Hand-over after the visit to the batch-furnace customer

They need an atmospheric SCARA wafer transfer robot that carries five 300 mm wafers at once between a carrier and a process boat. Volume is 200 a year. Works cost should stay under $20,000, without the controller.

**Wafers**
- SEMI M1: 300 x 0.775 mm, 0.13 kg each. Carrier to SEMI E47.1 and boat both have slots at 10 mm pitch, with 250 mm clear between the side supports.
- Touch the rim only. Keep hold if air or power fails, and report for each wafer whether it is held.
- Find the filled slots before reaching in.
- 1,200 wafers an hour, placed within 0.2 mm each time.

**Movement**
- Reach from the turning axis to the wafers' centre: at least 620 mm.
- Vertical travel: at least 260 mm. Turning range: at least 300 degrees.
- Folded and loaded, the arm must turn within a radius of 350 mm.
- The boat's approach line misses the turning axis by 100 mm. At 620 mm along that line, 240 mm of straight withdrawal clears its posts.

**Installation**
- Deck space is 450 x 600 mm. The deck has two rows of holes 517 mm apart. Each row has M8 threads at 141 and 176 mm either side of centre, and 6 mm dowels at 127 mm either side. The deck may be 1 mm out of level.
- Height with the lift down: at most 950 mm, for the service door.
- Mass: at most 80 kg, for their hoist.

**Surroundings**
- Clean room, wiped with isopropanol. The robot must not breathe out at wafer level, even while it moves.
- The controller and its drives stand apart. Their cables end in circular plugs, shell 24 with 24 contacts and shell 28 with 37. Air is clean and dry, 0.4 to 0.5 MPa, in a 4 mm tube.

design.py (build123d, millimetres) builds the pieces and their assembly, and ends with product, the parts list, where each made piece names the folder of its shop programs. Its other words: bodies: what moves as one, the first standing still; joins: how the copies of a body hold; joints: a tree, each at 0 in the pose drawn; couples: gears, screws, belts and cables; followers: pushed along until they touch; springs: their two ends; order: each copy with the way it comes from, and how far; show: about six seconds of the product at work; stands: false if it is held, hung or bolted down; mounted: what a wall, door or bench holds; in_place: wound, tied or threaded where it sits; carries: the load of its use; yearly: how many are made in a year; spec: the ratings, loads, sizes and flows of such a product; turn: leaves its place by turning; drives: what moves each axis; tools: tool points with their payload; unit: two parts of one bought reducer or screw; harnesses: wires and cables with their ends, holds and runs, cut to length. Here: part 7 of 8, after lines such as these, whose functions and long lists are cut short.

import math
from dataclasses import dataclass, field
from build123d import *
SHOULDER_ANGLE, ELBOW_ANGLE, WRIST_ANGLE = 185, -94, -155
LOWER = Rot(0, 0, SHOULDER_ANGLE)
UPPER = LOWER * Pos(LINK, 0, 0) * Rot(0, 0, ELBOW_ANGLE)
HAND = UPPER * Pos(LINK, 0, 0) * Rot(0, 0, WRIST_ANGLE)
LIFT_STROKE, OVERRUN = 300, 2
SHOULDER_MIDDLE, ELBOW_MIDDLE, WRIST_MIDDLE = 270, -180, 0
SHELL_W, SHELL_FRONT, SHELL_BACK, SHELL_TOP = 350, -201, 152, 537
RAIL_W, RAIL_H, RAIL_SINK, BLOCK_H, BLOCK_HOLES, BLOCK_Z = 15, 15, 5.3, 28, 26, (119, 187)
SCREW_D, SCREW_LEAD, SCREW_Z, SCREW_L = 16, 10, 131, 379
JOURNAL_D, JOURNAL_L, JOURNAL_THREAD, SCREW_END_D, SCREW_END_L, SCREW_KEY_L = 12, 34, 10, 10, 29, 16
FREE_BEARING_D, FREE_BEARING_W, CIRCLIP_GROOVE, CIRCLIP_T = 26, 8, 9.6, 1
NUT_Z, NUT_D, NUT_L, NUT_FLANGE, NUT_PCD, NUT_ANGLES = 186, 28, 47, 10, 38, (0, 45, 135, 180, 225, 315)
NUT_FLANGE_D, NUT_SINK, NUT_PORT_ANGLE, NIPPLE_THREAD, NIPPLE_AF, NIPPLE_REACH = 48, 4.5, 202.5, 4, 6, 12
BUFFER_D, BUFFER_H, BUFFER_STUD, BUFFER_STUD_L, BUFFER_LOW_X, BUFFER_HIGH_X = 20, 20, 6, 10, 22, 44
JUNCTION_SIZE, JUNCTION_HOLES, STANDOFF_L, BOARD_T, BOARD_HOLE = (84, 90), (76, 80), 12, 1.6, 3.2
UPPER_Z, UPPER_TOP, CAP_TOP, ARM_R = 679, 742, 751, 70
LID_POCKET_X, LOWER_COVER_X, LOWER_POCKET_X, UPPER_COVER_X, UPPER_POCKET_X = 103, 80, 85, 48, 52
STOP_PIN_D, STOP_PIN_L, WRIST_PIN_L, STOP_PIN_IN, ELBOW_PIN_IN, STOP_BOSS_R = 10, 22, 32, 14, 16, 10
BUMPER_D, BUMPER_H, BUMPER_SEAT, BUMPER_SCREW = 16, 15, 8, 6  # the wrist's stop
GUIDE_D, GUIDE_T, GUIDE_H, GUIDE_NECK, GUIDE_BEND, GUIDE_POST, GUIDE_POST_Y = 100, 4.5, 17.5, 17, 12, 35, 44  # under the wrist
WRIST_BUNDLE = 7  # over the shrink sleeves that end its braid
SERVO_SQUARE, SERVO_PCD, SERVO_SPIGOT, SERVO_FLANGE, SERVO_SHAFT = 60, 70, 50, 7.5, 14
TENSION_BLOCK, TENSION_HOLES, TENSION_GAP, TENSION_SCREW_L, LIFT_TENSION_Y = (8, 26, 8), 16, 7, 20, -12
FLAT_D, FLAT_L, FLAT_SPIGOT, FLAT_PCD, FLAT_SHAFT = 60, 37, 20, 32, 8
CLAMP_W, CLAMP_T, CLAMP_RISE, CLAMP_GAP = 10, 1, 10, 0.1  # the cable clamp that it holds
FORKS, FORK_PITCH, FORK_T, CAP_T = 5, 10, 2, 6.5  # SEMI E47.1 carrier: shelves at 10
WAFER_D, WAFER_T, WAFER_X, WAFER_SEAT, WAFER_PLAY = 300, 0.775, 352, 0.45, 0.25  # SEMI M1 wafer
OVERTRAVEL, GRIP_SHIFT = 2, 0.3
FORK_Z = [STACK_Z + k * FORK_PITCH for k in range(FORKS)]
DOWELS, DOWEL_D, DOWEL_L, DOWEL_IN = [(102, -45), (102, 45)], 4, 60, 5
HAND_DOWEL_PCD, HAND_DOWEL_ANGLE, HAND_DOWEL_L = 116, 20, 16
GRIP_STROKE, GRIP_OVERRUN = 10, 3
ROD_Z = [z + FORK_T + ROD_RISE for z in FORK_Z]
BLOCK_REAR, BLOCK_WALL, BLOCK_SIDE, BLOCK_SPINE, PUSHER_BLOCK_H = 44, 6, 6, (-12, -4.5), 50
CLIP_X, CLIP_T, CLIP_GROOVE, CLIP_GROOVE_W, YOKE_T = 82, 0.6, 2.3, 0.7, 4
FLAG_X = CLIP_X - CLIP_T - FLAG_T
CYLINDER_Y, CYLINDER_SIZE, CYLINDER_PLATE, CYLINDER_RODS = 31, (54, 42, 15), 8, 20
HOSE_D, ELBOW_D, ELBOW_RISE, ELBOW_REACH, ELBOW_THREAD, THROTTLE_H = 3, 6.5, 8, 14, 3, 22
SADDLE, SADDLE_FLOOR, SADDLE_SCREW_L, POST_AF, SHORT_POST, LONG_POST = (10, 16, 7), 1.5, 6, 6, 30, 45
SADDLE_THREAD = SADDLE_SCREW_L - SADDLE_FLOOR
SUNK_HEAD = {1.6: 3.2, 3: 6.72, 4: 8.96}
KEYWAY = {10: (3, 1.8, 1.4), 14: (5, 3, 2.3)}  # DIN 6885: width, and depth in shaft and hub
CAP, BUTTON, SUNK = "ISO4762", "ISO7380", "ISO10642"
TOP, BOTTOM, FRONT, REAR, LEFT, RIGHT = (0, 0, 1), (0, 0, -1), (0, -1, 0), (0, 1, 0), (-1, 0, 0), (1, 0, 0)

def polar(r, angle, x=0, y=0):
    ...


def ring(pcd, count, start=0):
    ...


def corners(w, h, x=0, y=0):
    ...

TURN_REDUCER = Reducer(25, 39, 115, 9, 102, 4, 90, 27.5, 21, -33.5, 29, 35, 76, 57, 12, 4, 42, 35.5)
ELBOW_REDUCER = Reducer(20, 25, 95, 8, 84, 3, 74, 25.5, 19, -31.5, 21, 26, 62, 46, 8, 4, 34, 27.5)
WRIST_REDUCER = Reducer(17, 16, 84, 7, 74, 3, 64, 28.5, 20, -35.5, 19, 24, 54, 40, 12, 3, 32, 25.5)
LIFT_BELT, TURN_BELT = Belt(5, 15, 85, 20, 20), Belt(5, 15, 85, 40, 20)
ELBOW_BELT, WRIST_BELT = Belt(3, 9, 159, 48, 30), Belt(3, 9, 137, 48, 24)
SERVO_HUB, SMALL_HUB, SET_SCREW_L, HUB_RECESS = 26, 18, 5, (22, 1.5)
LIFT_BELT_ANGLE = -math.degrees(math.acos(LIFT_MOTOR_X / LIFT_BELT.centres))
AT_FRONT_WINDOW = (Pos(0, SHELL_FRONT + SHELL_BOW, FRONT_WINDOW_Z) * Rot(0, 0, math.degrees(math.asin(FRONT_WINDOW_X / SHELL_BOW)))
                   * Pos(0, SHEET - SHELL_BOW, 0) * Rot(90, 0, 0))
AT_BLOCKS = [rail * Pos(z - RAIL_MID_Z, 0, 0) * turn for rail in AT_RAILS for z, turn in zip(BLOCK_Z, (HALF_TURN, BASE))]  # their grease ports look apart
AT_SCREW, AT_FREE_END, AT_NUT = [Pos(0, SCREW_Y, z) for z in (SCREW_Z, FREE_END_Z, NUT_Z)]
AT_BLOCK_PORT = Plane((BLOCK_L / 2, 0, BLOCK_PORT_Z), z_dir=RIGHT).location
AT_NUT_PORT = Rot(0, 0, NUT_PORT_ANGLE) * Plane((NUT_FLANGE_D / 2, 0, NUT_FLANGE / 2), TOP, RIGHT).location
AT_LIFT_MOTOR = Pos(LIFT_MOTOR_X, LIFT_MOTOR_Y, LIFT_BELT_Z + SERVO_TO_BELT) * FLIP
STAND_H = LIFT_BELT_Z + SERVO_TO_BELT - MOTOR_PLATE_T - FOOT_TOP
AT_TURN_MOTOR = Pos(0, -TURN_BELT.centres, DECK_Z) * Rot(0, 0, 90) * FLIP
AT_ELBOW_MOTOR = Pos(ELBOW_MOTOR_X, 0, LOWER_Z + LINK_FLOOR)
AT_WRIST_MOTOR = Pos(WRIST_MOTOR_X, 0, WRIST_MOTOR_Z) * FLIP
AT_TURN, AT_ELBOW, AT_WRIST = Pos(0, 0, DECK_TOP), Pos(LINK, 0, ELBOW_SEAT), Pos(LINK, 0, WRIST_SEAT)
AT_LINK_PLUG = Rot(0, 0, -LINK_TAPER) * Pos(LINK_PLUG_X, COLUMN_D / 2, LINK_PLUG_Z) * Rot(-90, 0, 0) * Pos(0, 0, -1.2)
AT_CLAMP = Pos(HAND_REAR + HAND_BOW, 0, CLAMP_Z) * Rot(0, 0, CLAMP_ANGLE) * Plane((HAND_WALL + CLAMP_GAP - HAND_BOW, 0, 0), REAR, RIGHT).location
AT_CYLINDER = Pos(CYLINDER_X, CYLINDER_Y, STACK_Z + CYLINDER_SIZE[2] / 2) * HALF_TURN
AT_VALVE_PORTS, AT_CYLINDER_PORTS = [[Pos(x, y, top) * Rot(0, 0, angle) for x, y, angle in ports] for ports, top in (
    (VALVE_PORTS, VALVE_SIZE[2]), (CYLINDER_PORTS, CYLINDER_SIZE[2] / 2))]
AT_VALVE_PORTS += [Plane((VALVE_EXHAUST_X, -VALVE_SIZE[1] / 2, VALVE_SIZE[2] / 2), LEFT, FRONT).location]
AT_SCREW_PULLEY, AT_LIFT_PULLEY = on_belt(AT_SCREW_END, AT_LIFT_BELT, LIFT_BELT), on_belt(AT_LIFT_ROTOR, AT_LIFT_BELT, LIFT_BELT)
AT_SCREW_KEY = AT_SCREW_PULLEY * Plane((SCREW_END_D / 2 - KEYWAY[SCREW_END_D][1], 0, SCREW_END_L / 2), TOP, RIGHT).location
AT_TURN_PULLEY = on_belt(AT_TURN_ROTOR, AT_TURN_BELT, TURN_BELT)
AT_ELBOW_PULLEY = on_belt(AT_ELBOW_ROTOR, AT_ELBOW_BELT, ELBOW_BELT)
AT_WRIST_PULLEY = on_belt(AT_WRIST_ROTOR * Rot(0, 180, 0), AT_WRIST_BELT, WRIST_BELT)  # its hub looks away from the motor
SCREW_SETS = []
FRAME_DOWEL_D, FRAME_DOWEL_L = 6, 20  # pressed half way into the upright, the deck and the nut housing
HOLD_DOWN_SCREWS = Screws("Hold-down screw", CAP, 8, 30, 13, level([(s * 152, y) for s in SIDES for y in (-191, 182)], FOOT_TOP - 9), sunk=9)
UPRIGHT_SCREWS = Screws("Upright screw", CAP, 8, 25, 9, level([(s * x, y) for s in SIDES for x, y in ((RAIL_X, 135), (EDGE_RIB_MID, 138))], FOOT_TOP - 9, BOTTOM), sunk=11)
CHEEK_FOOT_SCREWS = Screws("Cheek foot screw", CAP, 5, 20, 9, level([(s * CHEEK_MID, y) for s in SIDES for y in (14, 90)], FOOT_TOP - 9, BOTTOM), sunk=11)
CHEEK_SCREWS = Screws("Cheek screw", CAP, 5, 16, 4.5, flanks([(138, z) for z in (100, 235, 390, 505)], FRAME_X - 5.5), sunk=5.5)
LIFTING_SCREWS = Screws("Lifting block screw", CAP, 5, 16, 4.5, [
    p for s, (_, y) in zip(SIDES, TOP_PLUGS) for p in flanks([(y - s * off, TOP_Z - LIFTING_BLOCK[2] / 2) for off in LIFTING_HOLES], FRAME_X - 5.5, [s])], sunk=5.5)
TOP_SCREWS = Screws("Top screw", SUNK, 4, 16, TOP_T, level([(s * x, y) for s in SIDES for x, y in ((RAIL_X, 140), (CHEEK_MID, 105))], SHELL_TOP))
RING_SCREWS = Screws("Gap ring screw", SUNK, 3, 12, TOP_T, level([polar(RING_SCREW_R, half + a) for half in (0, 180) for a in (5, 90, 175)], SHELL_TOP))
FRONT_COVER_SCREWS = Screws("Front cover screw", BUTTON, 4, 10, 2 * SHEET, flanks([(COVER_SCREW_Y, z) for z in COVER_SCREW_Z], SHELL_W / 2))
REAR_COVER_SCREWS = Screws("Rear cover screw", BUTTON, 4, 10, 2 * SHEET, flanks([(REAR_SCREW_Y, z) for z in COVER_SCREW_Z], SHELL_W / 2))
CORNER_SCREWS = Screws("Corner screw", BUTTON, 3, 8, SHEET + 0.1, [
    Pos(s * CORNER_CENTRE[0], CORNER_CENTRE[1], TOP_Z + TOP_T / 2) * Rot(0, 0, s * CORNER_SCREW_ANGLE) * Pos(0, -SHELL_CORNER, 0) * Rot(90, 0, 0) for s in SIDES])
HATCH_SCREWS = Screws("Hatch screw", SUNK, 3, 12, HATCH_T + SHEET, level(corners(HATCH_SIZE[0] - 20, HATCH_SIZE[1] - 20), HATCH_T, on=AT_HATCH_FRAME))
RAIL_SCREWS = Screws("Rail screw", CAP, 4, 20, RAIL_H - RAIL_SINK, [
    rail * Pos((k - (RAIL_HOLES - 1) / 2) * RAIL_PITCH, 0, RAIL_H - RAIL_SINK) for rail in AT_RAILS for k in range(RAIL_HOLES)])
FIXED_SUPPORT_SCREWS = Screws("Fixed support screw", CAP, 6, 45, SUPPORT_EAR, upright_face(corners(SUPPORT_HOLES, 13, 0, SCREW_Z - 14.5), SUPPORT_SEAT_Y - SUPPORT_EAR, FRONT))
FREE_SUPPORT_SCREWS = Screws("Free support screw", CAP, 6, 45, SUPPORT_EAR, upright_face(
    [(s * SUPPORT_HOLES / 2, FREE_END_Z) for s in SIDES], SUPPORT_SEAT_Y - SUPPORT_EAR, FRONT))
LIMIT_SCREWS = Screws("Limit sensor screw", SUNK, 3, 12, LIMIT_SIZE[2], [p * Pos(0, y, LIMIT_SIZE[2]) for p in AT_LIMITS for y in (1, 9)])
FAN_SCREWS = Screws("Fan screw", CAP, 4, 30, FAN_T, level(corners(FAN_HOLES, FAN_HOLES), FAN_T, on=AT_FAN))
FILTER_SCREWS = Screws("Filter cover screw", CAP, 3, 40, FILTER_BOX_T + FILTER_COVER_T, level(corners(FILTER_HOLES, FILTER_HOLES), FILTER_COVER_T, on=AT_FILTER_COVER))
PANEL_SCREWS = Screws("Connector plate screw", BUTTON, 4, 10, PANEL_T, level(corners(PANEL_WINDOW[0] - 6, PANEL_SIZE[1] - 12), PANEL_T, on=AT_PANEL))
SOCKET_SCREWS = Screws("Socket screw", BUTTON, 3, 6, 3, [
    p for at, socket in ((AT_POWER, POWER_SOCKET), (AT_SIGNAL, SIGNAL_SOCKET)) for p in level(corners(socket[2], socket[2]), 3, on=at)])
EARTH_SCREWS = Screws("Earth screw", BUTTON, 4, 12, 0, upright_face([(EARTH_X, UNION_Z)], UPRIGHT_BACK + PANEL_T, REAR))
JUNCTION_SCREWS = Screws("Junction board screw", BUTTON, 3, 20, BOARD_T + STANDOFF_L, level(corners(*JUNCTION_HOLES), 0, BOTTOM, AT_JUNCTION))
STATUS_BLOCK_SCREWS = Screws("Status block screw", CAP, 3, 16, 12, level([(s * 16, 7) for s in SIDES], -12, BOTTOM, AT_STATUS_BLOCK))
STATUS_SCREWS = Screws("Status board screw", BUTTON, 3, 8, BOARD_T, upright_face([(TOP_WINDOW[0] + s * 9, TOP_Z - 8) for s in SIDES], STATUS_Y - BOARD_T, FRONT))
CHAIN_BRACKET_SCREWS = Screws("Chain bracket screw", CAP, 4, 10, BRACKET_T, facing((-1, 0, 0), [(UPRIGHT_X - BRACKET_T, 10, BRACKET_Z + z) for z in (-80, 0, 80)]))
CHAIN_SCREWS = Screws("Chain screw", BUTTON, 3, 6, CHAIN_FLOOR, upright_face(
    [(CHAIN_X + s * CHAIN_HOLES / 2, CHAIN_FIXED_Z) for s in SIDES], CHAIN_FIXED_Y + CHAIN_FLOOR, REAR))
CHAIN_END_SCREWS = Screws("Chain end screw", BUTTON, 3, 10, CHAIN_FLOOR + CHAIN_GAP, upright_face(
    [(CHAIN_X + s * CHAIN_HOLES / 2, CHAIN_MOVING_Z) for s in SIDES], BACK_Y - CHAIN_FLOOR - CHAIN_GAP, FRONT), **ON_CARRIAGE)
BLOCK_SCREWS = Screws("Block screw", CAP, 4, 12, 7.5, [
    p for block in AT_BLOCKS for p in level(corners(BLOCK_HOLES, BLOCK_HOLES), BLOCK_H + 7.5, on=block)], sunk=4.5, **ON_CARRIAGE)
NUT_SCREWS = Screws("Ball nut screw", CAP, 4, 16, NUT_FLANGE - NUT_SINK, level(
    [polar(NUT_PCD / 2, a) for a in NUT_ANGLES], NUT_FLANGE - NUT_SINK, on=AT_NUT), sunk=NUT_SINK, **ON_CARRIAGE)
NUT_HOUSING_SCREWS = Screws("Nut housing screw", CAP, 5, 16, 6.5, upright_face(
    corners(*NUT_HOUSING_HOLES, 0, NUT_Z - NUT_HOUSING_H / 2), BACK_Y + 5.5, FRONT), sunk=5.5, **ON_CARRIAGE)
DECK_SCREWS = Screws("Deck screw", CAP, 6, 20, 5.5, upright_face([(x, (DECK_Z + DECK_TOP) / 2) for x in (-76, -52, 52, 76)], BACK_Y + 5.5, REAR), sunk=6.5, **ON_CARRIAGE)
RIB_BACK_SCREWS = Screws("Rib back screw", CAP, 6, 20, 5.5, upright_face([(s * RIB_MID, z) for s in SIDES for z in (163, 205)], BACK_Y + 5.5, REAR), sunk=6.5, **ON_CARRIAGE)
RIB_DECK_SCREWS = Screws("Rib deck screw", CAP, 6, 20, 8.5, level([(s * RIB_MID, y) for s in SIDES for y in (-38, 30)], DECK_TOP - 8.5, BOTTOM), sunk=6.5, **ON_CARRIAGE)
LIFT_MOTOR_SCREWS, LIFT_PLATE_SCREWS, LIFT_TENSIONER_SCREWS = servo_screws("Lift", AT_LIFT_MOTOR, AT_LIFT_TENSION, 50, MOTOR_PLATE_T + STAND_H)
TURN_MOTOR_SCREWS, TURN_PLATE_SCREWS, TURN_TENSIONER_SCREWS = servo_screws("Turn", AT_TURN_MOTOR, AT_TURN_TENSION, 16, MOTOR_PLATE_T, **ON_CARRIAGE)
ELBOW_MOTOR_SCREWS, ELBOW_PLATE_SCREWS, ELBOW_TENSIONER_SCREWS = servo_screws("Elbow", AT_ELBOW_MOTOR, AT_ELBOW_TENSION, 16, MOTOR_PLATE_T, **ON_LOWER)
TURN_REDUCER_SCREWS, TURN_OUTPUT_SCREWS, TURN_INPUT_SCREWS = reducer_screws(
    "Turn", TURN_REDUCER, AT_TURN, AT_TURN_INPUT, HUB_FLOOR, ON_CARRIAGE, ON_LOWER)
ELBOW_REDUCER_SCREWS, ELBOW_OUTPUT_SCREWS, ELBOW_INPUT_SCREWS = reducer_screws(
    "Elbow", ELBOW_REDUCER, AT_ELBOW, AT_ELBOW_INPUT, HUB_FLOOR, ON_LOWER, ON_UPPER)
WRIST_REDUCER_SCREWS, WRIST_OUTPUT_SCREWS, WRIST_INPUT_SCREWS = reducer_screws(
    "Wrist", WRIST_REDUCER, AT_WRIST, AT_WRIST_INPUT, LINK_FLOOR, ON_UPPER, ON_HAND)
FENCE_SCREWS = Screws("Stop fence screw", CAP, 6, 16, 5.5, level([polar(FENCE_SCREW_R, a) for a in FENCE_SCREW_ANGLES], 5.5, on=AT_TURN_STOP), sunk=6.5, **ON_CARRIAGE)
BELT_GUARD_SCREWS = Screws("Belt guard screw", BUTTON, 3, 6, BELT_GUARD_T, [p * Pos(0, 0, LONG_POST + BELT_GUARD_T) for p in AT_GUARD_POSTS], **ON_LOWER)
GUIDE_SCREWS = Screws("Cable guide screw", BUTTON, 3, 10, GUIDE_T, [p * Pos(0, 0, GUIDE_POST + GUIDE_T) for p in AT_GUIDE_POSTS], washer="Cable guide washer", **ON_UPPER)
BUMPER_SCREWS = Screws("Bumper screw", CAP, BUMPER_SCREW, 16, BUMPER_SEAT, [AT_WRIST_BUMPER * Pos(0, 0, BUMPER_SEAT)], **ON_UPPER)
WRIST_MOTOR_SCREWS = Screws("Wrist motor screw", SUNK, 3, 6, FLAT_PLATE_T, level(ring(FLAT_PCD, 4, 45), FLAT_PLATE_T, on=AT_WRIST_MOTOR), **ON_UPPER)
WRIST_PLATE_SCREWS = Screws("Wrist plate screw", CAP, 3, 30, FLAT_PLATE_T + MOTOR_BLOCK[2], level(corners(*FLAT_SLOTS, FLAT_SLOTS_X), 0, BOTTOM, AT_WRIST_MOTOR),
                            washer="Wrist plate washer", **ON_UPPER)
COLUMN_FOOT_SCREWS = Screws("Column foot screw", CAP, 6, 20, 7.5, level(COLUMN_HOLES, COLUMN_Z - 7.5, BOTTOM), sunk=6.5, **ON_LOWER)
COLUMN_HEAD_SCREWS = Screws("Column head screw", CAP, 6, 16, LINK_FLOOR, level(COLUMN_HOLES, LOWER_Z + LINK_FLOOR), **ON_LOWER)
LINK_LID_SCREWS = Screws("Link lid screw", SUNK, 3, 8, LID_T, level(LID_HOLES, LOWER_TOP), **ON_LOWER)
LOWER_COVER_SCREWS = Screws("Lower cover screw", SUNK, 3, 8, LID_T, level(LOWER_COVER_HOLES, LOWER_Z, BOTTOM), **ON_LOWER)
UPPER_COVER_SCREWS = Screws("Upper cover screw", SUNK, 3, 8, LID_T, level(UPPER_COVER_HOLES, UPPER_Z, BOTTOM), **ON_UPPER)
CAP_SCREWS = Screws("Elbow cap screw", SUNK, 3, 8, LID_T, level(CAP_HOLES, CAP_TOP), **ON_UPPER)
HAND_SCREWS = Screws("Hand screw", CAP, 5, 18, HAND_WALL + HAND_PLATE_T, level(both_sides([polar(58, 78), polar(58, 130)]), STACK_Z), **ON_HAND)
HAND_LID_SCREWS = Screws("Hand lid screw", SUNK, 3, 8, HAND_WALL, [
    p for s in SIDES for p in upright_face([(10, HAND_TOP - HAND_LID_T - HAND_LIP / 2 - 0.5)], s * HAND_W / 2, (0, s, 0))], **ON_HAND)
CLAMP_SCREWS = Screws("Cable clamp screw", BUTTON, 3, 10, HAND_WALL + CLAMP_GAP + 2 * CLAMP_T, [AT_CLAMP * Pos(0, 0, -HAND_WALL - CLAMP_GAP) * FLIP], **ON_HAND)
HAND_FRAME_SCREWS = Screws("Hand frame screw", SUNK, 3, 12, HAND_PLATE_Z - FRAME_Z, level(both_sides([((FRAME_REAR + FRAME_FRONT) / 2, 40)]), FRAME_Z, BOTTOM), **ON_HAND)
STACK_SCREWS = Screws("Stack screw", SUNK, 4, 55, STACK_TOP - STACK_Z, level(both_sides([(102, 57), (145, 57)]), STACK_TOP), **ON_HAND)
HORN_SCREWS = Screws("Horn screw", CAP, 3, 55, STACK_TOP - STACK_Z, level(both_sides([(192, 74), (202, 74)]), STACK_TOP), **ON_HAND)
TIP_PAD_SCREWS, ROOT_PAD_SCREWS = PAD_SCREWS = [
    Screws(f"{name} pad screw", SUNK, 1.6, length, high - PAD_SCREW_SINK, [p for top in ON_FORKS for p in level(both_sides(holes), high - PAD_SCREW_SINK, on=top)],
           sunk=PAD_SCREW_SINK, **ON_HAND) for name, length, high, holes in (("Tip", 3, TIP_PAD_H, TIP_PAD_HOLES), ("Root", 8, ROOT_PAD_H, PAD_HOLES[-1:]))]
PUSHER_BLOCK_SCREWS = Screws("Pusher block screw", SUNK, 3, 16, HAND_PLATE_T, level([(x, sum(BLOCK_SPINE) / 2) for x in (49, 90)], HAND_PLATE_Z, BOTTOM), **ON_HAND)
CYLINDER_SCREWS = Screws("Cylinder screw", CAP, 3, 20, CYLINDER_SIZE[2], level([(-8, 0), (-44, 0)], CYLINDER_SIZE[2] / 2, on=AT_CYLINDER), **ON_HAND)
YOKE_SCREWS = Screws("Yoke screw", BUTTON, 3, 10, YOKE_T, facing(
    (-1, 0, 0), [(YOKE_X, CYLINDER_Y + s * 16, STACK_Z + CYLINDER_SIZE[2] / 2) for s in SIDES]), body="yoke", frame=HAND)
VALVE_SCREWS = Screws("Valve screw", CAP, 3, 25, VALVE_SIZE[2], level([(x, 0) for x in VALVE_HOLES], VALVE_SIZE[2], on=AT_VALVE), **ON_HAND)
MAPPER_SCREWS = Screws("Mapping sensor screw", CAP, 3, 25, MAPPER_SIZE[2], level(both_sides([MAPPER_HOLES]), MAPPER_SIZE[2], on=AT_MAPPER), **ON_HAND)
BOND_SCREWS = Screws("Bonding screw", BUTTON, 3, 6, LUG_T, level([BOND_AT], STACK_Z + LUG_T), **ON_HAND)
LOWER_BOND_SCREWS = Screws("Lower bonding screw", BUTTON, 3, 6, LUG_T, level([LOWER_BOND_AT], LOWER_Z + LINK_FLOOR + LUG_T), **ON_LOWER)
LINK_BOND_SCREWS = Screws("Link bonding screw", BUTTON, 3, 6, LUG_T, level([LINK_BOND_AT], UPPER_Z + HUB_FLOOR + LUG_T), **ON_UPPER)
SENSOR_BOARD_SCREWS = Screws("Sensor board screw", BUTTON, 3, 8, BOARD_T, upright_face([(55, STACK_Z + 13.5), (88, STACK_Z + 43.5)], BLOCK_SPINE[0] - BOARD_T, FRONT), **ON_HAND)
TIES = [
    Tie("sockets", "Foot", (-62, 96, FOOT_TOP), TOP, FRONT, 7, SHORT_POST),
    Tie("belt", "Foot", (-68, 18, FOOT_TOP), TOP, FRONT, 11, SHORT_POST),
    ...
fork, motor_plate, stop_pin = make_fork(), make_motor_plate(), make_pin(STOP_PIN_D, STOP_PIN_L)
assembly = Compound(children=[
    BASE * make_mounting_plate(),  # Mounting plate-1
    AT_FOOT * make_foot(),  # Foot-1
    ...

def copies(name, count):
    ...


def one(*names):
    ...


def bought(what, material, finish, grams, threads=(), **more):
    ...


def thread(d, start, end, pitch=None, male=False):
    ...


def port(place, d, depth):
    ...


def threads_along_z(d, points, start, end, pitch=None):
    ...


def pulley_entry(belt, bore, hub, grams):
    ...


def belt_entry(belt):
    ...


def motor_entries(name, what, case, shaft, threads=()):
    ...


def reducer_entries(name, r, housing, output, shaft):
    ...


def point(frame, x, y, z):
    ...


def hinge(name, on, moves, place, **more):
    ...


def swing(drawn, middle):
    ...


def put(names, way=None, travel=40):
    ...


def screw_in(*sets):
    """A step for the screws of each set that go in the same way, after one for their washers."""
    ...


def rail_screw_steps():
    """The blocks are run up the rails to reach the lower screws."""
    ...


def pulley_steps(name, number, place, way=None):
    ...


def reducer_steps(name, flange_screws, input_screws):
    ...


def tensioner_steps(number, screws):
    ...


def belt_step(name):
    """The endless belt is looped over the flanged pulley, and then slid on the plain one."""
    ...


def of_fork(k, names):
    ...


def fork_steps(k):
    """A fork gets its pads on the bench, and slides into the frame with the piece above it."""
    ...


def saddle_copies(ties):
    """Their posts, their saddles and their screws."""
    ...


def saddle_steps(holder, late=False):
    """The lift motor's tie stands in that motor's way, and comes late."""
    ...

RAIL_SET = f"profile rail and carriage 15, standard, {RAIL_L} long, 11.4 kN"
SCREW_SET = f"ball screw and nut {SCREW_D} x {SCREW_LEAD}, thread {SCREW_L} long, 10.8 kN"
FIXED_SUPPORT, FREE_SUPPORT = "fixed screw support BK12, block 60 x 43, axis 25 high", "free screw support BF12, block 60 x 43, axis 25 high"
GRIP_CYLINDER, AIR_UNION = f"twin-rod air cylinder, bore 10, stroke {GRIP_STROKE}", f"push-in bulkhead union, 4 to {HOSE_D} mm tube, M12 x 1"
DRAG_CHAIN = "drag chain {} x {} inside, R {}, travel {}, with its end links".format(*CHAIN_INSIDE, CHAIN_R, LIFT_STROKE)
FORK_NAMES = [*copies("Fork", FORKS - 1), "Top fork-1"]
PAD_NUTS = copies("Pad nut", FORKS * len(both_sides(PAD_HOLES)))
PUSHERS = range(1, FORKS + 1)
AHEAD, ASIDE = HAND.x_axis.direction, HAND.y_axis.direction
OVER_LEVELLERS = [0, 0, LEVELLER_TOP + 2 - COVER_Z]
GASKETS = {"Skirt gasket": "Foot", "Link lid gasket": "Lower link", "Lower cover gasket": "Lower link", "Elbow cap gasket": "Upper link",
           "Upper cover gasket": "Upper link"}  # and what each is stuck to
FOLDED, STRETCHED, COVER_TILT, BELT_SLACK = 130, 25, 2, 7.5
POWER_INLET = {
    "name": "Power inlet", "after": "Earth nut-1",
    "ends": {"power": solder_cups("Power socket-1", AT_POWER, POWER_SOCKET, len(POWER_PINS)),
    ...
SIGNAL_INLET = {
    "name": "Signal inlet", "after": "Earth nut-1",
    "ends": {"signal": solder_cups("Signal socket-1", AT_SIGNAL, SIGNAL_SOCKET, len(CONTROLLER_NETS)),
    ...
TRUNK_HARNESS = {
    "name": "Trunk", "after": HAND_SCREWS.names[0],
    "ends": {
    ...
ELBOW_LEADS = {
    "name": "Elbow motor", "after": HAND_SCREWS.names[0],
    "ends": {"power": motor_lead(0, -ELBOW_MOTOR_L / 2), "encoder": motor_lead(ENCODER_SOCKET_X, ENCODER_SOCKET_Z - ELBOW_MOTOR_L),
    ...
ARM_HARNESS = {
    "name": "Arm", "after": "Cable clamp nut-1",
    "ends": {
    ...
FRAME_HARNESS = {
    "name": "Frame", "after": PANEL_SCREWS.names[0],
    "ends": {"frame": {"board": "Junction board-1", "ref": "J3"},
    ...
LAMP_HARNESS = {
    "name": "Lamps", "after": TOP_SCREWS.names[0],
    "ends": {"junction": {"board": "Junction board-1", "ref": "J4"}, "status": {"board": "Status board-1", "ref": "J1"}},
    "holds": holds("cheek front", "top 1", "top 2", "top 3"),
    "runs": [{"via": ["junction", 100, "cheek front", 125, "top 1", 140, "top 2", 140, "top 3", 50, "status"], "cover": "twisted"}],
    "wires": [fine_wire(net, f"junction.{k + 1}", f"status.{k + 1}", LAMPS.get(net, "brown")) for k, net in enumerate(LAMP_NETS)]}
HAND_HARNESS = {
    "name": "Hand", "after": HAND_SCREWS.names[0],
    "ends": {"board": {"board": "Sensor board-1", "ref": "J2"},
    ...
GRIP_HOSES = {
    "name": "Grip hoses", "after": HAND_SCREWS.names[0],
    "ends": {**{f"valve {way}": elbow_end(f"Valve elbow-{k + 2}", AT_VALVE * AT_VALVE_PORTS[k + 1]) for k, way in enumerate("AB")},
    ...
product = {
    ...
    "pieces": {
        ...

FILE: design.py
        "Cable clamp": bought(f"P-clip for a {WRIST_BUNDLE} mm bundle, {CLAMP_W} wide, for M3", "pa66", "black plastic", 0.6),
        "Slot sensor": bought("surface-mount slot sensor TCPT1300, gap 3, aperture 0.3", "pbt", "black plastic", 0.1),
        "Tie saddle": bought("screw-down cable tie mount {} x {} x {}, for M3".format(*SADDLE), "pa66", "#e6e6e0 plastic", 0.8),
        **{f"{name} post": bought(f"hexagon standoff M3 x {length}, male and female, {POST_AF} across flats", "stainless steel", "stainless steel", round(length / 4),
                                  [thread(3, (0, 0, 0), (0, 0, -SADDLE_THREAD), male=True), port(Pos(0, 0, length), 3, SADDLE_SCREW_L)])
           for name, length in (("Short", SHORT_POST), ("Long", LONG_POST), ("Guard", LONG_POST), ("Guide", GUIDE_POST))},
        **{f"{name} elbow": bought(f"push-in {kind} elbow M{d}, {HOSE_D} mm tube", "brass", "nickel", grams, [thread(d, (0, 0, 0), (0, 0, -ELBOW_THREAD), male=True)])
           for name, kind, d, grams in (("Valve", "swivel", 3, 3), ("Vent", "swivel", 5, 4), ("Cylinder", "meter-out speed control", 5, 7))},
        "Board spacer": bought(f"spacer sleeve 6 x 3.2 x {STANDOFF_L}", "aluminium", "aluminium", 0.7),
        "Cable chain": bought(DRAG_CHAIN, "pa6 glass filled", "black plastic", 130),
        "Chain end": bought(DRAG_CHAIN, "pa6 glass filled", "black plastic", 12),
        "Bumper": bought(f"urethane bumper {BUMPER_D} x {BUMPER_H} on a steel core, for M{BUMPER_SCREW}", "polyurethane", "#b8862c plastic", 9),
        "Lift buffer": bought(f"urethane buffer {BUFFER_D} x {BUFFER_H}, 90 Shore A, stud M{BUFFER_STUD} x {BUFFER_STUD_L}", "polyurethane", "#b8862c plastic", 14,
                              [thread(BUFFER_STUD, (0, 0, 0), (0, 0, -BUFFER_STUD_L), male=True)]),
        "Rail": bought(RAIL_SET, "bearing steel", "ground steel", 667),
        "Rail block": bought(RAIL_SET, "bearing steel", "ground steel", 180, [
            *threads_along_z(4, corners(BLOCK_HOLES, BLOCK_HOLES), BLOCK_H, BLOCK_H - 5), port(AT_BLOCK_PORT, 4, NIPPLE_THREAD + 2)]),
        "Ball screw": bought(SCREW_SET, "bearing steel", "bright steel", 610, [
            thread(SCREW_D, (0, 0, 0), (0, 0, SCREW_L), SCREW_LEAD, True), thread(JOURNAL_D, (0, 0, 1 - JOURNAL_L), (0, 0, -JOURNAL_L - JOURNAL_THREAD), 1, True)]),
        "Ball nut": bought(SCREW_SET, "bearing steel", "grey steel", 241, [
            *threads_along_z(SCREW_D, [(0, 0)], NUT_FLANGE, -NUT_L, SCREW_LEAD), port(AT_NUT_PORT, 4, NIPPLE_THREAD + 2)]),
        "Grease nipple": bought("grease nipple M4, short, straight", "brass", "nickel", 1.4, [thread(4, (0, 0, 0), (0, 0, -NIPPLE_THREAD), male=True)]),
        "Angled grease nipple": bought("grease nipple M4, 90 degrees", "brass", "nickel", 6, [thread(4, (0, 0, 0), (0, 0, -NIPPLE_THREAD), male=True)]),
        "Shaft circlip": bought(f"shaft circlip DIN 471 {SCREW_END_D} x {CIRCLIP_T}, groove {CIRCLIP_GROOVE} x 1.1", "spring steel", "blackened spring steel", 0.4),
        "Fixed support": bought(FIXED_SUPPORT, "steel C45", "blackened steel", 361),
        "Fixed support bearing": bought(FIXED_SUPPORT, "bearing steel", "ground steel", 39),
        "Free support": bought(FREE_SUPPORT, "steel C45", "blackened steel", 258),
        "Free support bearing": bought(FREE_SUPPORT, "bearing steel", "ground steel", 20),
        "Lock nut": bought("precision lock nut M12 x 1, 22 x 8, radial screws", "steel C45", "blackened steel", 15, threads_along_z(JOURNAL_D, [(0, 0)], 0, 8, 1)),
        **motor_entries("Lift", "AC servo motor 60 flange, 0.4 kW, 3000 rpm, brake", 1357, 203),
        **motor_entries("Turn", "AC servo motor 60 flange, 0.4 kW, 3000 rpm", 1131, 169),
        **motor_entries("Elbow", "AC servo motor 60 flange, 0.2 kW, 3000 rpm, with leads", 783, 117),
        **motor_entries("Wrist", f"flat brushless servo motor {FLAT_D} x {FLAT_L} with encoder, 48 V 160 W, 0.36 N m, 4200 rpm", 350, 20,
                        threads_along_z(3, ring(FLAT_PCD, 4, 45), 0, -4.5)),
        **reducer_entries("Turn", TURN_REDUCER, 1428, 420, 200),
        **reducer_entries("Elbow", ELBOW_REDUCER, 938, 276, 120),
        **reducer_entries("Wrist", WRIST_REDUCER, 680, 200, 120),
        "Parallel key": bought("parallel key DIN6885 A {0} x {0} x {1}".format(KEYWAY[SCREW_END_D][0], SCREW_KEY_L), "steel C45", "bright steel", 1.1),
        "Screw pulley": pulley_entry(LIFT_BELT, SCREW_END_D, SERVO_HUB, 42),
        "Lift motor pulley": pulley_entry(LIFT_BELT, SERVO_SHAFT, SERVO_HUB, 36),
        "Turn motor pulley": pulley_entry(TURN_BELT, SERVO_SHAFT, SERVO_HUB, 36),
        "Elbow motor pulley": pulley_entry(ELBOW_BELT, SERVO_SHAFT, SERVO_HUB, 22),
        "Wrist motor pulley": pulley_entry(WRIST_BELT, FLAT_SHAFT, SMALL_HUB, 16),
        "Lift belt": belt_entry(LIFT_BELT), "Turn belt": belt_entry(TURN_BELT), "Elbow belt": belt_entry(ELBOW_BELT), "Wrist belt": belt_entry(WRIST_BELT),
        "Grip cylinder": bought(GRIP_CYLINDER, "aluminium", "aluminium", 80, [port(p, 5, ELBOW_THREAD + 1) for p in AT_CYLINDER_PORTS]),
        "Grip cylinder rods": bought(GRIP_CYLINDER, "stainless steel", "stainless steel", 30, [
            thread(3, (p * Pos(0, 0, -YOKE_T)).position, (p * Pos(0, 0, -YOKE_T - CYLINDER_PLATE)).position) for p in YOKE_SCREWS.seen_from(AT_CYLINDER)]),
        "Grip valve": bought("miniature solenoid valve 5/2, 10 wide, M3 ports, common exhaust, 24 V 0.4 W", "aluminium", "#d8d8d0 plastic", 30,
                             [port(p, 3, ELBOW_THREAD + 1) for p in AT_VALVE_PORTS]),
        **{name: {"bought": f"DIN6799 {CLIP_GROOVE}"} for name in ("Spring clip", "Tail clip")},
        **{name: bought(f"hardened dowel pin {STOP_PIN_D} x {length}, ISO 8734", "bearing steel", "ground steel", grams)
           for name, length, grams in (("Stop pin", STOP_PIN_L, 13), ("Wrist stop pin", WRIST_PIN_L, 19))},
        **{name: {"bought": f"ISO2338 {FRAME_DOWEL_D}x{FRAME_DOWEL_L}"} for name in ("Upright dowel", "Deck dowel", "Nut dowel")},
        "Stack dowel": {"bought": f"ISO2338 {DOWEL_D}x{DOWEL_L}"},
        "Hand dowel": {"bought": f"ISO2338 {DOWEL_D}x{HAND_DOWEL_L}"},
        "Jack screw": {"bought": f"ISO4026 M4x{TENSION_SCREW_L}"},
        "Set screw": {"bought": f"ISO4026 M4x{SET_SCREW_L}"},

        **{s.name: {"bought": f"{s.standard} M{s.d}x{s.length}", "finish": "stainless steel"} for s in SCREW_SETS if s not in PAD_SCREWS},
        **{s.name: bought(f"countersunk socket screw M{s.d} x {s.length}, head {SUNK_HEAD[s.d]}", "stainless steel", "stainless steel", s.length / 50,
                          [thread(s.d, (0, 0, -s.d / 2), (0, 0, -s.length), male=True)]) for s in PAD_SCREWS},
        **{s.washer: {"bought": f"ISO7089 M{s.d}", "finish": "stainless steel"} for s in SCREW_SETS if s.washer},
        "Saddle screw": {"bought": f"{BUTTON} M3x{SADDLE_SCREW_L}", "finish": "stainless steel"},
    },
    "bodies": {body: names + [n for s in SCREW_SETS if s.body == body for n in s.names + s.washer_names]
               + sum(saddle_copies([tie for tie in TIES if tie.body == body]), []) for body, names in {
        "base": one("Mounting plate"),
        "lift screw": one("Ball screw", "Fixed support bearing", "Free support bearing", "Shaft circlip", "Lock nut", "Parallel key", "Screw pulley", "Set screw"),
        "carriage": [*one("Carriage back", "Nut housing", "Carriage deck", "Ball nut", "Turn reducer", "Turn motor", "Turn belt", "Chain end", "Vent elbow"),
                     *copies("Carriage rib", 2), *copies("Rail block", 4), *copies("Grease nipple", 4), *copies("Deck dowel", 2), *copies("Nut dowel", 2),
                     *copies("Lift buffer", 4), "Angled grease nipple-1", "Motor plate-2", "Tension block-2", "Jack screw-2",
                     *one("Stop fence", "Turn stop dog"), *copies("Turn stop pad", 2)],
        "lower arm": [*one("Column", "Column flange", "Turn reducer output", "Turn cable tube", "Stop pin", "Lower link", "Link lid", "Lower link cover",
                           "Link lid gasket", "Lower cover gasket", "Link plug", "Elbow reducer", "Elbow motor", "Elbow belt", "Belt guard", "Elbow stop dog"),
                      "Motor plate-3", "Tension block-3", "Jack screw-3", *copies("Guard post", 2), *copies("Elbow stop pad", 2)],
        "upper arm": [*one("Upper link", "Elbow cap", "Upper link cover", "Elbow reducer output", "Elbow cable tube", "Wrist reducer", "Wrist motor",
                           "Wrist motor plate", "Wrist belt", "Elbow cap gasket", "Upper cover gasket", "Elbow cable guard", "Bumper"),
                      *copies("Motor block", 2), "Stop pin-2", "Wrist cable guide-1", *copies("Guide post", 2)],
        "hand": [*one("Wrist drum", "Wrist reducer output", "Wrist cable tube", "Wrist stop pin", "Hand housing", "Hand lid", "Hand frame", "Hand plate", "Fork cap",
                      "Pusher block", "Grip cylinder", "Grip valve", "Sensor board", "Mapping sensor", "Cable clamp", "Cable clamp nut"),
                 *FORK_NAMES, *copies("Fork spacer", FORKS - 1), *copies("Slot sensor", FORKS),
                 *copies("Stack dowel", 2), *copies("Left tip pad", FORKS), *copies("Right tip pad", FORKS), *copies("Root pad", 2 * FORKS), *PAD_NUTS,
                 *copies("Pusher spring", FORKS), *copies("Valve elbow", 4), *copies("Cylinder elbow", 2), *copies("Hand dowel", 2)],
        "yoke": one("Yoke", "Grip cylinder rods"),
        **{f"pusher {k}": [f"Pusher rod-{k}", f"Pusher tip-{k}", f"Pusher flag-{k}", f"Spring clip-{k}", f"Tail clip-{k}"] for k in PUSHERS},
        **{f"{n.lower()} input": one(f"{n} reducer input", f"{n} input pulley") for n in ("Turn", "Elbow", "Wrist")},
        **{f"{n.lower()} rotor": [*one(f"{n} motor shaft", f"{n} motor pulley"), f"Set screw-{k}"] for k, n in enumerate(("Lift", "Turn", "Elbow", "Wrist"), 2)},
    }.items()},
    "joins": [
        ["Top window-1", "Top plate-1", "glue"], ["Front window-1", "Front cover-1", "glue"],
        ["Side plug-1", "Front cover-1", "snap"], ["Side plug-2", "Front cover-1", "snap"],
        ["Link plug-1", "Lower link-1", "snap"],
        ["Free support bearing-1", "Ball screw-1", "press"],  # a push fit, drawn size on size; the circlip holds it
        ["Stop pin-1", "Column flange-1", "press"], ["Stop pin-2", "Upper link-1", "press"], ["Wrist stop pin-1", "Wrist drum-1", "press"],
        *[[pad, lugs, "glue"] for name, lugs in (("Turn", "Stop fence-1"), ("Elbow", "Lower link-1")) for pad in copies(f"{name} stop pad", 2)],  # by one end
        ["Turn stop dog-1", "Carriage deck-1", "rests"], ["Elbow stop dog-1", "Lower link-1", "rests"],  # captive under the arm
        *[[sensor, "Sensor board-1", "solder"] for sensor in copies("Slot sensor", FORKS)],
        ["Elbow cable guard-1", "Elbow cable tube-1", "snap"],
        ["Turn cable tube-1", "Column flange-1", "snap"], ["Elbow cable tube-1", "Upper link-1", "snap"], ["Wrist cable tube-1", "Wrist drum-1", "snap"],
        *[[dowel, f"{holder}-1", "press"] for name, holder in (("Upright", "Upright"), ("Deck", "Carriage deck"), ("Nut", "Nut housing"), ("Hand", "Wrist drum"))
          for dowel in copies(f"{name} dowel", 2)],
        *[[*one(gasket, holder), "glue"] for gasket, holder in GASKETS.items()],
        *[[nut, fork, "glue"] for k, fork in enumerate(FORK_NAMES) for nut in of_fork(k, PAD_NUTS)],
    ],
    "joints": [
        {"name": "lift", "type": "slide", "on": "base", "moves": "carriage", "at": list(AT_BLOCKS[0].position), "axis": TOP, "range": [0, LIFT_STROKE]},
        hinge("turn", "carriage", "lower arm", AT_TURN, range=swing(SHOULDER_ANGLE, SHOULDER_MIDDLE)),
        hinge("elbow", "lower arm", "upper arm", LOWER * AT_ELBOW, range=swing(ELBOW_ANGLE, ELBOW_MIDDLE)),
        hinge("wrist", "upper arm", "hand", UPPER * AT_WRIST, range=swing(WRIST_ANGLE, WRIST_MIDDLE)),
        {"name": "grip", "type": "slide", "on": "hand", "moves": "yoke", "at": point(HAND * AT_CYLINDER, 0, 0, 0), "axis": list(AHEAD), "range": [-GRIP_STROKE, 0]},
        *[{"name": f"pusher {k}", "type": "slide", "on": "hand", "moves": f"pusher {k}", "at": point(HAND, CLIP_X, 0, z), "axis": list(AHEAD),
           "range": [-GRIP_STROKE, 0]} for k, z in zip(PUSHERS, ROD_Z)],
        hinge("lift screw", "base", "lift screw", AT_SCREW),
        hinge("lift rotor", "base", "lift rotor", AT_LIFT_MOTOR),
        hinge("turn input", "carriage", "turn input", AT_TURN),
        hinge("turn rotor", "carriage", "turn rotor", AT_TURN_MOTOR),
        hinge("elbow input", "lower arm", "elbow input", LOWER * AT_ELBOW),
        hinge("elbow rotor", "lower arm", "elbow rotor", LOWER * AT_ELBOW_MOTOR),
        hinge("wrist input", "upper arm", "wrist input", UPPER * AT_WRIST),
        hinge("wrist rotor", "upper arm", "wrist rotor", UPPER * AT_WRIST_MOTOR),
    ],
    "couples": [
        {"follows": "lift screw", "drive": "lift", "ratio": -360 / SCREW_LEAD, "between": one("Ball screw", "Ball nut"), "unit": True},
        {"follows": "lift rotor", "drive": "lift screw", "between": one("Lift motor pulley", "Screw pulley"), "belt": "Lift belt-1"},
        *[couple for n, r in (("Turn", TURN_REDUCER), ("Elbow", ELBOW_REDUCER), ("Wrist", WRIST_REDUCER)) for couple in (
            {"follows": f"{n.lower()} input", "drive": n.lower(), "ratio": -r.ratio, "between": one(f"{n} reducer input", f"{n} reducer output"), "unit": True},
            {"follows": f"{n.lower()} rotor", "drive": f"{n.lower()} input", "between": one(f"{n} motor pulley", f"{n} input pulley"), "belt": f"{n} belt-1"})],
    ],
    "followers": [{"joint": f"pusher {k}", "between": [f"Tail clip-{k}", "Yoke-1"], "toward": 1} for k in PUSHERS],
    "springs": [{"copy": f"Pusher spring-{k}", "from": ["hand", point(HAND, BLOCK_REAR + BLOCK_WALL, 0, z)],
                 "to": [f"pusher {k}", point(HAND, FLAG_X, 0, z)]} for k, z in zip(PUSHERS, ROD_Z)],
    # Lift: 1.27 N m on a lead of 10 at 90%. Turn and elbow: the reducers' ratings. Grip: 157 mm2 at 0.45 MPa.
    # Wrist: 0.36 N m x 2 at 97%, less 0.45 N m of drag in the reducer's seals and grease, x 50 at 85%.
    # At top speed the turn servo runs at 3330 rpm and the elbow's at 4800: over their rated 3000, so with less torque, and under their limit of 5000.
    "drives": [
        {"joint": "lift", "by": one("Lift motor", "Lift motor shaft"), "rated": 700, "peak": 2100, "speed": 500, "brake": True},
        {"joint": "turn", "by": one("Turn motor", "Turn motor shaft"), "rated": TURN_REDUCER.torque, "peak": 98, "speed": 200, "brake": False},
        {"joint": "elbow", "by": one("Elbow motor", "Elbow motor shaft"), "rated": ELBOW_REDUCER.torque, "peak": 56, "speed": 360, "brake": False},
        {"joint": "wrist", "by": one("Wrist motor", "Wrist motor shaft"), "rated": 10, "peak": 20, "speed": 250, "brake": False},
        {"joint": "grip", "by": one("Grip cylinder", "Grip cylinder rods"), "rated": 70, "peak": 78, "speed": 50, "brake": False},
    ],
    "harnesses": [POWER_INLET, SIGNAL_INLET, TRUNK_HARNESS, ELBOW_LEADS, ARM_HARNESS, FRAME_HARNESS, LAMP_HARNESS, HAND_HARNESS, GRIP_HOSES],
    "tools": [{"on": "Fork-3", "at": point(HAND, WAFER_X + GRIP_SHIFT, 0, FORK_Z[2] + FORK_T + WAFER_SEAT), "payload_kg": 0.64}],
    "carries": [{"on": [f"Left tip pad-{k}", f"Right tip pad-{k}", f"Root pad-{2 * k - 1}", f"Root pad-{2 * k}"], "newtons": 1.3} for k in PUSHERS],  # a wafer each
    "stands": False, "mounted": ["Mounting plate-1"],
    "order": [
        # the lift, on the upright lying on the bench
        put("Upright-1"), *saddle_steps("Upright"),
        put(["Rail-1", "Rail block-1", "Rail block-2"], FRONT), put(["Rail-2", "Rail block-3", "Rail block-4"], FRONT), *rail_screw_steps(),
        put(["Grease nipple-1", "Grease nipple-3", *copies("Upright dowel", 2)], BOTTOM), put(["Grease nipple-2", "Grease nipple-4"], TOP, 20),
        put(["Limit sensor-1", "Limit sensor-2", "Fan-1"], FRONT, 60), *screw_in(LIMIT_SCREWS, FAN_SCREWS),
        {"group": "screw", "steps": [
            put(one("Ball screw", "Ball nut")), put("Angled grease nipple-1", AT_NUT_PORT.z_axis.direction), put("Nut housing-1", BOTTOM, 140), *screw_in(NUT_SCREWS),
            put(copies("Lift buffer", 4)[:2], BOTTOM), put(copies("Lift buffer", 4)[2:], TOP), put(copies("Nut dowel", 2), FRONT),
            put(one("Fixed support", "Fixed support bearing"), BOTTOM, 80), put("Lock nut-1", BOTTOM, 45), put("Parallel key-1", AT_SCREW_KEY.z_axis.direction),
            *pulley_steps("Screw", 1, AT_SCREW_PULLEY), put(one("Free support", "Free support bearing"), TOP, 25),
            {"put": ["Shaft circlip-1"], "in_place": "opened"}]},
        put("@screw", FRONT, 60), *screw_in(FIXED_SUPPORT_SCREWS, FREE_SUPPORT_SCREWS),
        {"group": "carriage", "steps": [
            put("Carriage deck-1"), put("Vent elbow-1", BOTTOM), *saddle_steps("Carriage deck"), put(copies("Deck dowel", 2), REAR),
            put(copies("Carriage rib", 2), TOP), *screw_in(RIB_DECK_SCREWS), put("Carriage back-1", REAR), *screw_in(DECK_SCREWS, RIB_BACK_SCREWS)]},
        put("@carriage", FRONT), *screw_in(BLOCK_SCREWS, NUT_HOUSING_SCREWS), *saddle_steps("Carriage back"),
        # the ball nut's screws, slack until now, are drawn tight from above with the carriage down
        # the turn drive and the column
        *reducer_steps("Turn", TURN_REDUCER_SCREWS, TURN_INPUT_SCREWS),
        put("Motor plate-2", BOTTOM), *screw_in(TURN_PLATE_SCREWS), *tensioner_steps(2, TURN_TENSIONER_SCREWS),
        {"group": "column flange", "steps": [put("Column flange-1"), put("Stop pin-1", BOTTOM), put("Turn cable tube-1", TOP, 90)]},
        put("@column flange", TOP, 90), *screw_in(TURN_OUTPUT_SCREWS), put("Column-1", TOP), put(COLUMN_FOOT_SCREWS.names, BOTTOM, 110),
        {"group": "turn stop", "steps": [put("Stop fence-1"), put(copies("Turn stop pad", 2), TOP), put("Turn stop dog-1", TOP)]},
        put("@turn stop", FRONT, 60), *screw_in(FENCE_SCREWS),
        {"group": "turn motor", "steps": [put(one("Turn motor", "Turn motor shaft")), *pulley_steps("Turn motor", 3, AT_TURN_PULLEY)]},
        put("@turn motor", TOP, 100), *screw_in(TURN_MOTOR_SCREWS), belt_step("Turn"),
        # the frame
        {"group": "left cheek", "steps": [put("Left cheek-1"), *saddle_steps("Left cheek")]},
        {"group": "right cheek", "steps": [put("Right cheek-1"), put("Chain bracket-1", LEFT), *screw_in(CHAIN_BRACKET_SCREWS), *saddle_steps("Chain bracket")]},
        put("@left cheek", LEFT), put("@right cheek", RIGHT, 80), put(copies("Lifting block", 2), TOP), *screw_in(CHEEK_SCREWS, LIFTING_SCREWS),
        put(one("Cable chain", "Chain end"), BOTTOM, 300), *screw_in(CHAIN_SCREWS, CHAIN_END_SCREWS),
        {"group": "foot", "steps": [put("Foot-1"), *saddle_steps("Foot"), put(copies("Leveller nut", 4), TOP), put(copies("Leveller", 4), TOP)]},
        put("@foot", BOTTOM), *screw_in(UPRIGHT_SCREWS, CHEEK_FOOT_SCREWS), put("Mounting plate-1", BOTTOM), put(HOLD_DOWN_SCREWS.names, TOP, SHELL_TOP),
        # the lift belt goes through the foot's well, up round the screw's pulley and into the open stand; the motor comes down inside it, and is drawn back
        {"group": "stand", "steps": [put("Motor stand-1"), put("Tension block-1", TOP), *screw_in(LIFT_TENSIONER_SCREWS)]},
        {"group": "lift motor", "steps": [put(one("Lift motor", "Lift motor shaft")), *pulley_steps("Lift motor", 2, AT_LIFT_PULLEY),
                                          put("Motor plate-1", BOTTOM), *screw_in(LIFT_MOTOR_SCREWS)]},
        put("@stand", FRONT, 300), belt_step("Lift"),
        {"put": ["@lift motor"], "path": [[*polar(-BELT_SLACK, LIFT_BELT_ANGLE), 0], [0, 0, STAND_H], [0, -300, 0]]},
        *screw_in(LIFT_PLATE_SCREWS), put("Jack screw-1", RIGHT, 20), *saddle_steps("Foot", late=True),
        put(copies("Board spacer", 4), RIGHT, 20), put("Junction board-1", RIGHT, 20), *screw_in(JUNCTION_SCREWS),
        {"group": "connectors", "steps": [put("Connector plate-1"), put(one("Power socket", "Signal socket", "Air union"), REAR),
                                          put("Air union nut-1", FRONT), *screw_in(SOCKET_SCREWS, EARTH_SCREWS), put("Earth nut-1", FRONT)]},
        put("@connectors", REAR), *screw_in(PANEL_SCREWS),
        {"group": "top", "steps": [put("Top plate-1"), *saddle_steps("Top plate"), put("Gap ring half-1", BOTTOM), put("Gap ring half-2", BOTTOM), *screw_in(RING_SCREWS),
                                   put("Top window-1", TOP), put("Status block-1", BOTTOM), *screw_in(STATUS_BLOCK_SCREWS),
                                   put("Status board-1", FRONT), *screw_in(STATUS_SCREWS)]},
        put("@top", TOP, 140), *screw_in(TOP_SCREWS), put(copies("Top plug", 2), TOP),
        # the arm
        {"group": "elbow motor", "steps": [put(one("Elbow motor", "Elbow motor shaft")), *pulley_steps("Elbow motor", 4, LOWER * AT_ELBOW_PULLEY),
                                           put("Motor plate-3", TOP), *screw_in(ELBOW_MOTOR_SCREWS)]},
        {"group": "lower link", "steps": [
            put("Lower link-1"), *reducer_steps("Elbow", ELBOW_REDUCER_SCREWS, ELBOW_INPUT_SCREWS), *screw_in(LOWER_BOND_SCREWS),
            *tensioner_steps(3, ELBOW_TENSIONER_SCREWS), put("Link lid gasket-1", TOP), put("Lower cover gasket-1", BOTTOM),
            put("Link plug-1", (LOWER * AT_LINK_PLUG).z_axis.direction), put(copies("Elbow stop pad", 2), TOP), put("Elbow stop dog-1", TOP)]},
        put("@lower link", TOP, 90), *screw_in(COLUMN_HEAD_SCREWS),
        put("@elbow motor", TOP, 160), belt_step("Elbow"), *screw_in(ELBOW_PLATE_SCREWS), *saddle_steps("Lower link"),
        {"group": "belt guard", "steps": [put("Belt guard-1"), *saddle_steps("Belt guard")]},
        put(copies("Guard post", 2), TOP, 80), put("@belt guard", TOP, 60), *screw_in(BELT_GUARD_SCREWS),
        {"group": "wrist motor", "steps": [put(one("Wrist motor", "Wrist motor shaft")), put("Wrist motor plate-1", BOTTOM), *screw_in(WRIST_MOTOR_SCREWS),
                                           *pulley_steps("Wrist motor", 5, UPPER * AT_WRIST_PULLEY, BOTTOM)]},
        {"group": "upper link", "steps": [
            put("Upper link-1"), *saddle_steps("Upper link"), put("Stop pin-2", BOTTOM),
            *reducer_steps("Wrist", WRIST_REDUCER_SCREWS, WRIST_INPUT_SCREWS),
            put("Bumper-1", TOP), *screw_in(BUMPER_SCREWS, LINK_BOND_SCREWS), put("Elbow cap gasket-1", TOP), put("Upper cover gasket-1", BOTTOM)]},
        put("@upper link", TOP), *screw_in(ELBOW_OUTPUT_SCREWS), put("Elbow cable tube-1", TOP, 150), put("Elbow cable guard-1", BOTTOM),
        put(copies("Motor block", 2), TOP, 80), put("@wrist motor", TOP, 80), belt_step("Wrist"), *screw_in(WRIST_PLATE_SCREWS),
        {"group": "drum", "steps": [put("Wrist drum-1"), put("Wrist stop pin-1", BOTTOM), put("Wrist cable tube-1", TOP, 100), put(copies("Hand dowel", 2), TOP)]},
        put("@drum", TOP, 80), *screw_in(WRIST_OUTPUT_SCREWS),

        put(copies("Guide post", 2), BOTTOM, 60), put("Wrist cable guide-1", BOTTOM), put(GUIDE_SCREWS.washer_names, BOTTOM), put(GUIDE_SCREWS.names, BOTTOM),
        # the hand
        *[fork_steps(k)[0] for k in range(FORKS)],
        {"group": "stack", "steps": [
            put("Hand plate-1"), put("Hand frame-1", -AHEAD, 220), *screw_in(HAND_FRAME_SCREWS), *[fork_steps(k)[1] for k in range(FORKS)],
            put(copies("Stack dowel", 2), TOP, 70), *screw_in(STACK_SCREWS, HORN_SCREWS),
            put("Pusher block-1", TOP, 60), *screw_in(PUSHER_BLOCK_SCREWS), put(copies("Pusher flag", FORKS), ASIDE, 20),
            {"group": "cylinder", "steps": [put(one("Grip cylinder", "Grip cylinder rods")), put("Yoke-1", -AHEAD), *screw_in(YOKE_SCREWS)]},
            put("@cylinder", TOP, 60), *screw_in(CYLINDER_SCREWS),
            put(copies("Pusher spring", FORKS), TOP, 60), put(copies("Pusher rod", FORKS), AHEAD, 460),
            {"put": copies("Spring clip", FORKS) + copies("Tail clip", FORKS), "path": [list(ASIDE * 6), [0, 0, 60]]}, put(copies("Pusher tip", FORKS), AHEAD, 20),
            {"group": "sensor board", "steps": [put("Sensor board-1"), put(copies("Slot sensor", FORKS), ASIDE, 10)]},
            put("@sensor board", -ASIDE), *screw_in(SENSOR_BOARD_SCREWS), put("Grip valve-1", TOP), *screw_in(VALVE_SCREWS),
            *[put(name, TOP) for name in copies("Valve elbow", 3) + copies("Cylinder elbow", 2)], put("Valve elbow-4", -ASIDE),
            *saddle_steps("Hand plate"), *screw_in(BOND_SCREWS)]},
        put("Hand housing-1", TOP), put("@stack", TOP, 80),
        {"put": ["Mapping sensor-1"], "path": [list(AHEAD * 8), [0, 0, 70]]}, *screw_in(MAPPER_SCREWS, HAND_SCREWS),
        put("Cable clamp-1", TOP), *screw_in(CLAMP_SCREWS), put("Cable clamp nut-1", (HAND * AT_CLAMP).z_axis.direction, 10),
        # the covers, once the arm is wired; the upper link's is slid in over the elbow's boss, and swung up
        {"put": ["Upper link cover-1"], "turn": {"at": point(UPPER, UPPER_COVER_X, 0, UPPER_Z), "axis": list(UPPER.y_axis.direction), "angle": COVER_TILT},
         "path": [list((UPPER * Rot(0, COVER_TILT, 0)).x_axis.direction * 36), [0, 0, -30]]},
        put("Lower link cover-1", BOTTOM, 20), *screw_in(UPPER_COVER_SCREWS, LOWER_COVER_SCREWS),
        {"put": ["Link lid-1"], "path": [[0, 0, 4], point(LOWER, -80, 0, 0), [0, 0, 30]]},
        put(one("Elbow cap", "Hand lid"), TOP, 12), *screw_in(LINK_LID_SCREWS, CAP_SCREWS, HAND_LID_SCREWS),
        put("Skirt gasket-1", TOP, 30), put("Left panel-1", LEFT), put("Right panel-1", RIGHT),
        {"put": ["Rear cover-1"], "path": [OVER_LEVELLERS, [0, 60, 0]]}, *screw_in(REAR_COVER_SCREWS),
        {"group": "filter", "steps": [put("Filter box-1"), put("Exhaust filter-1", REAR), put("Filter cover-1", REAR)]}, put("@filter", REAR), *screw_in(FILTER_SCREWS),
        {"group": "front cover", "steps": [put("Front cover-1"), put("Front window-1", -AT_FRONT_WINDOW.z_axis.direction), put(copies("Side plug", 2), LEFT)]},
        {"put": ["@front cover"], "path": [[0, -10, 0], OVER_LEVELLERS, [0, -260, 0]]}, *screw_in(FRONT_COVER_SCREWS, CORNER_SCREWS),
        put("Hatch panel-1", LEFT), put("Hatch frame-1", LEFT), *screw_in(HATCH_SCREWS),
    ],
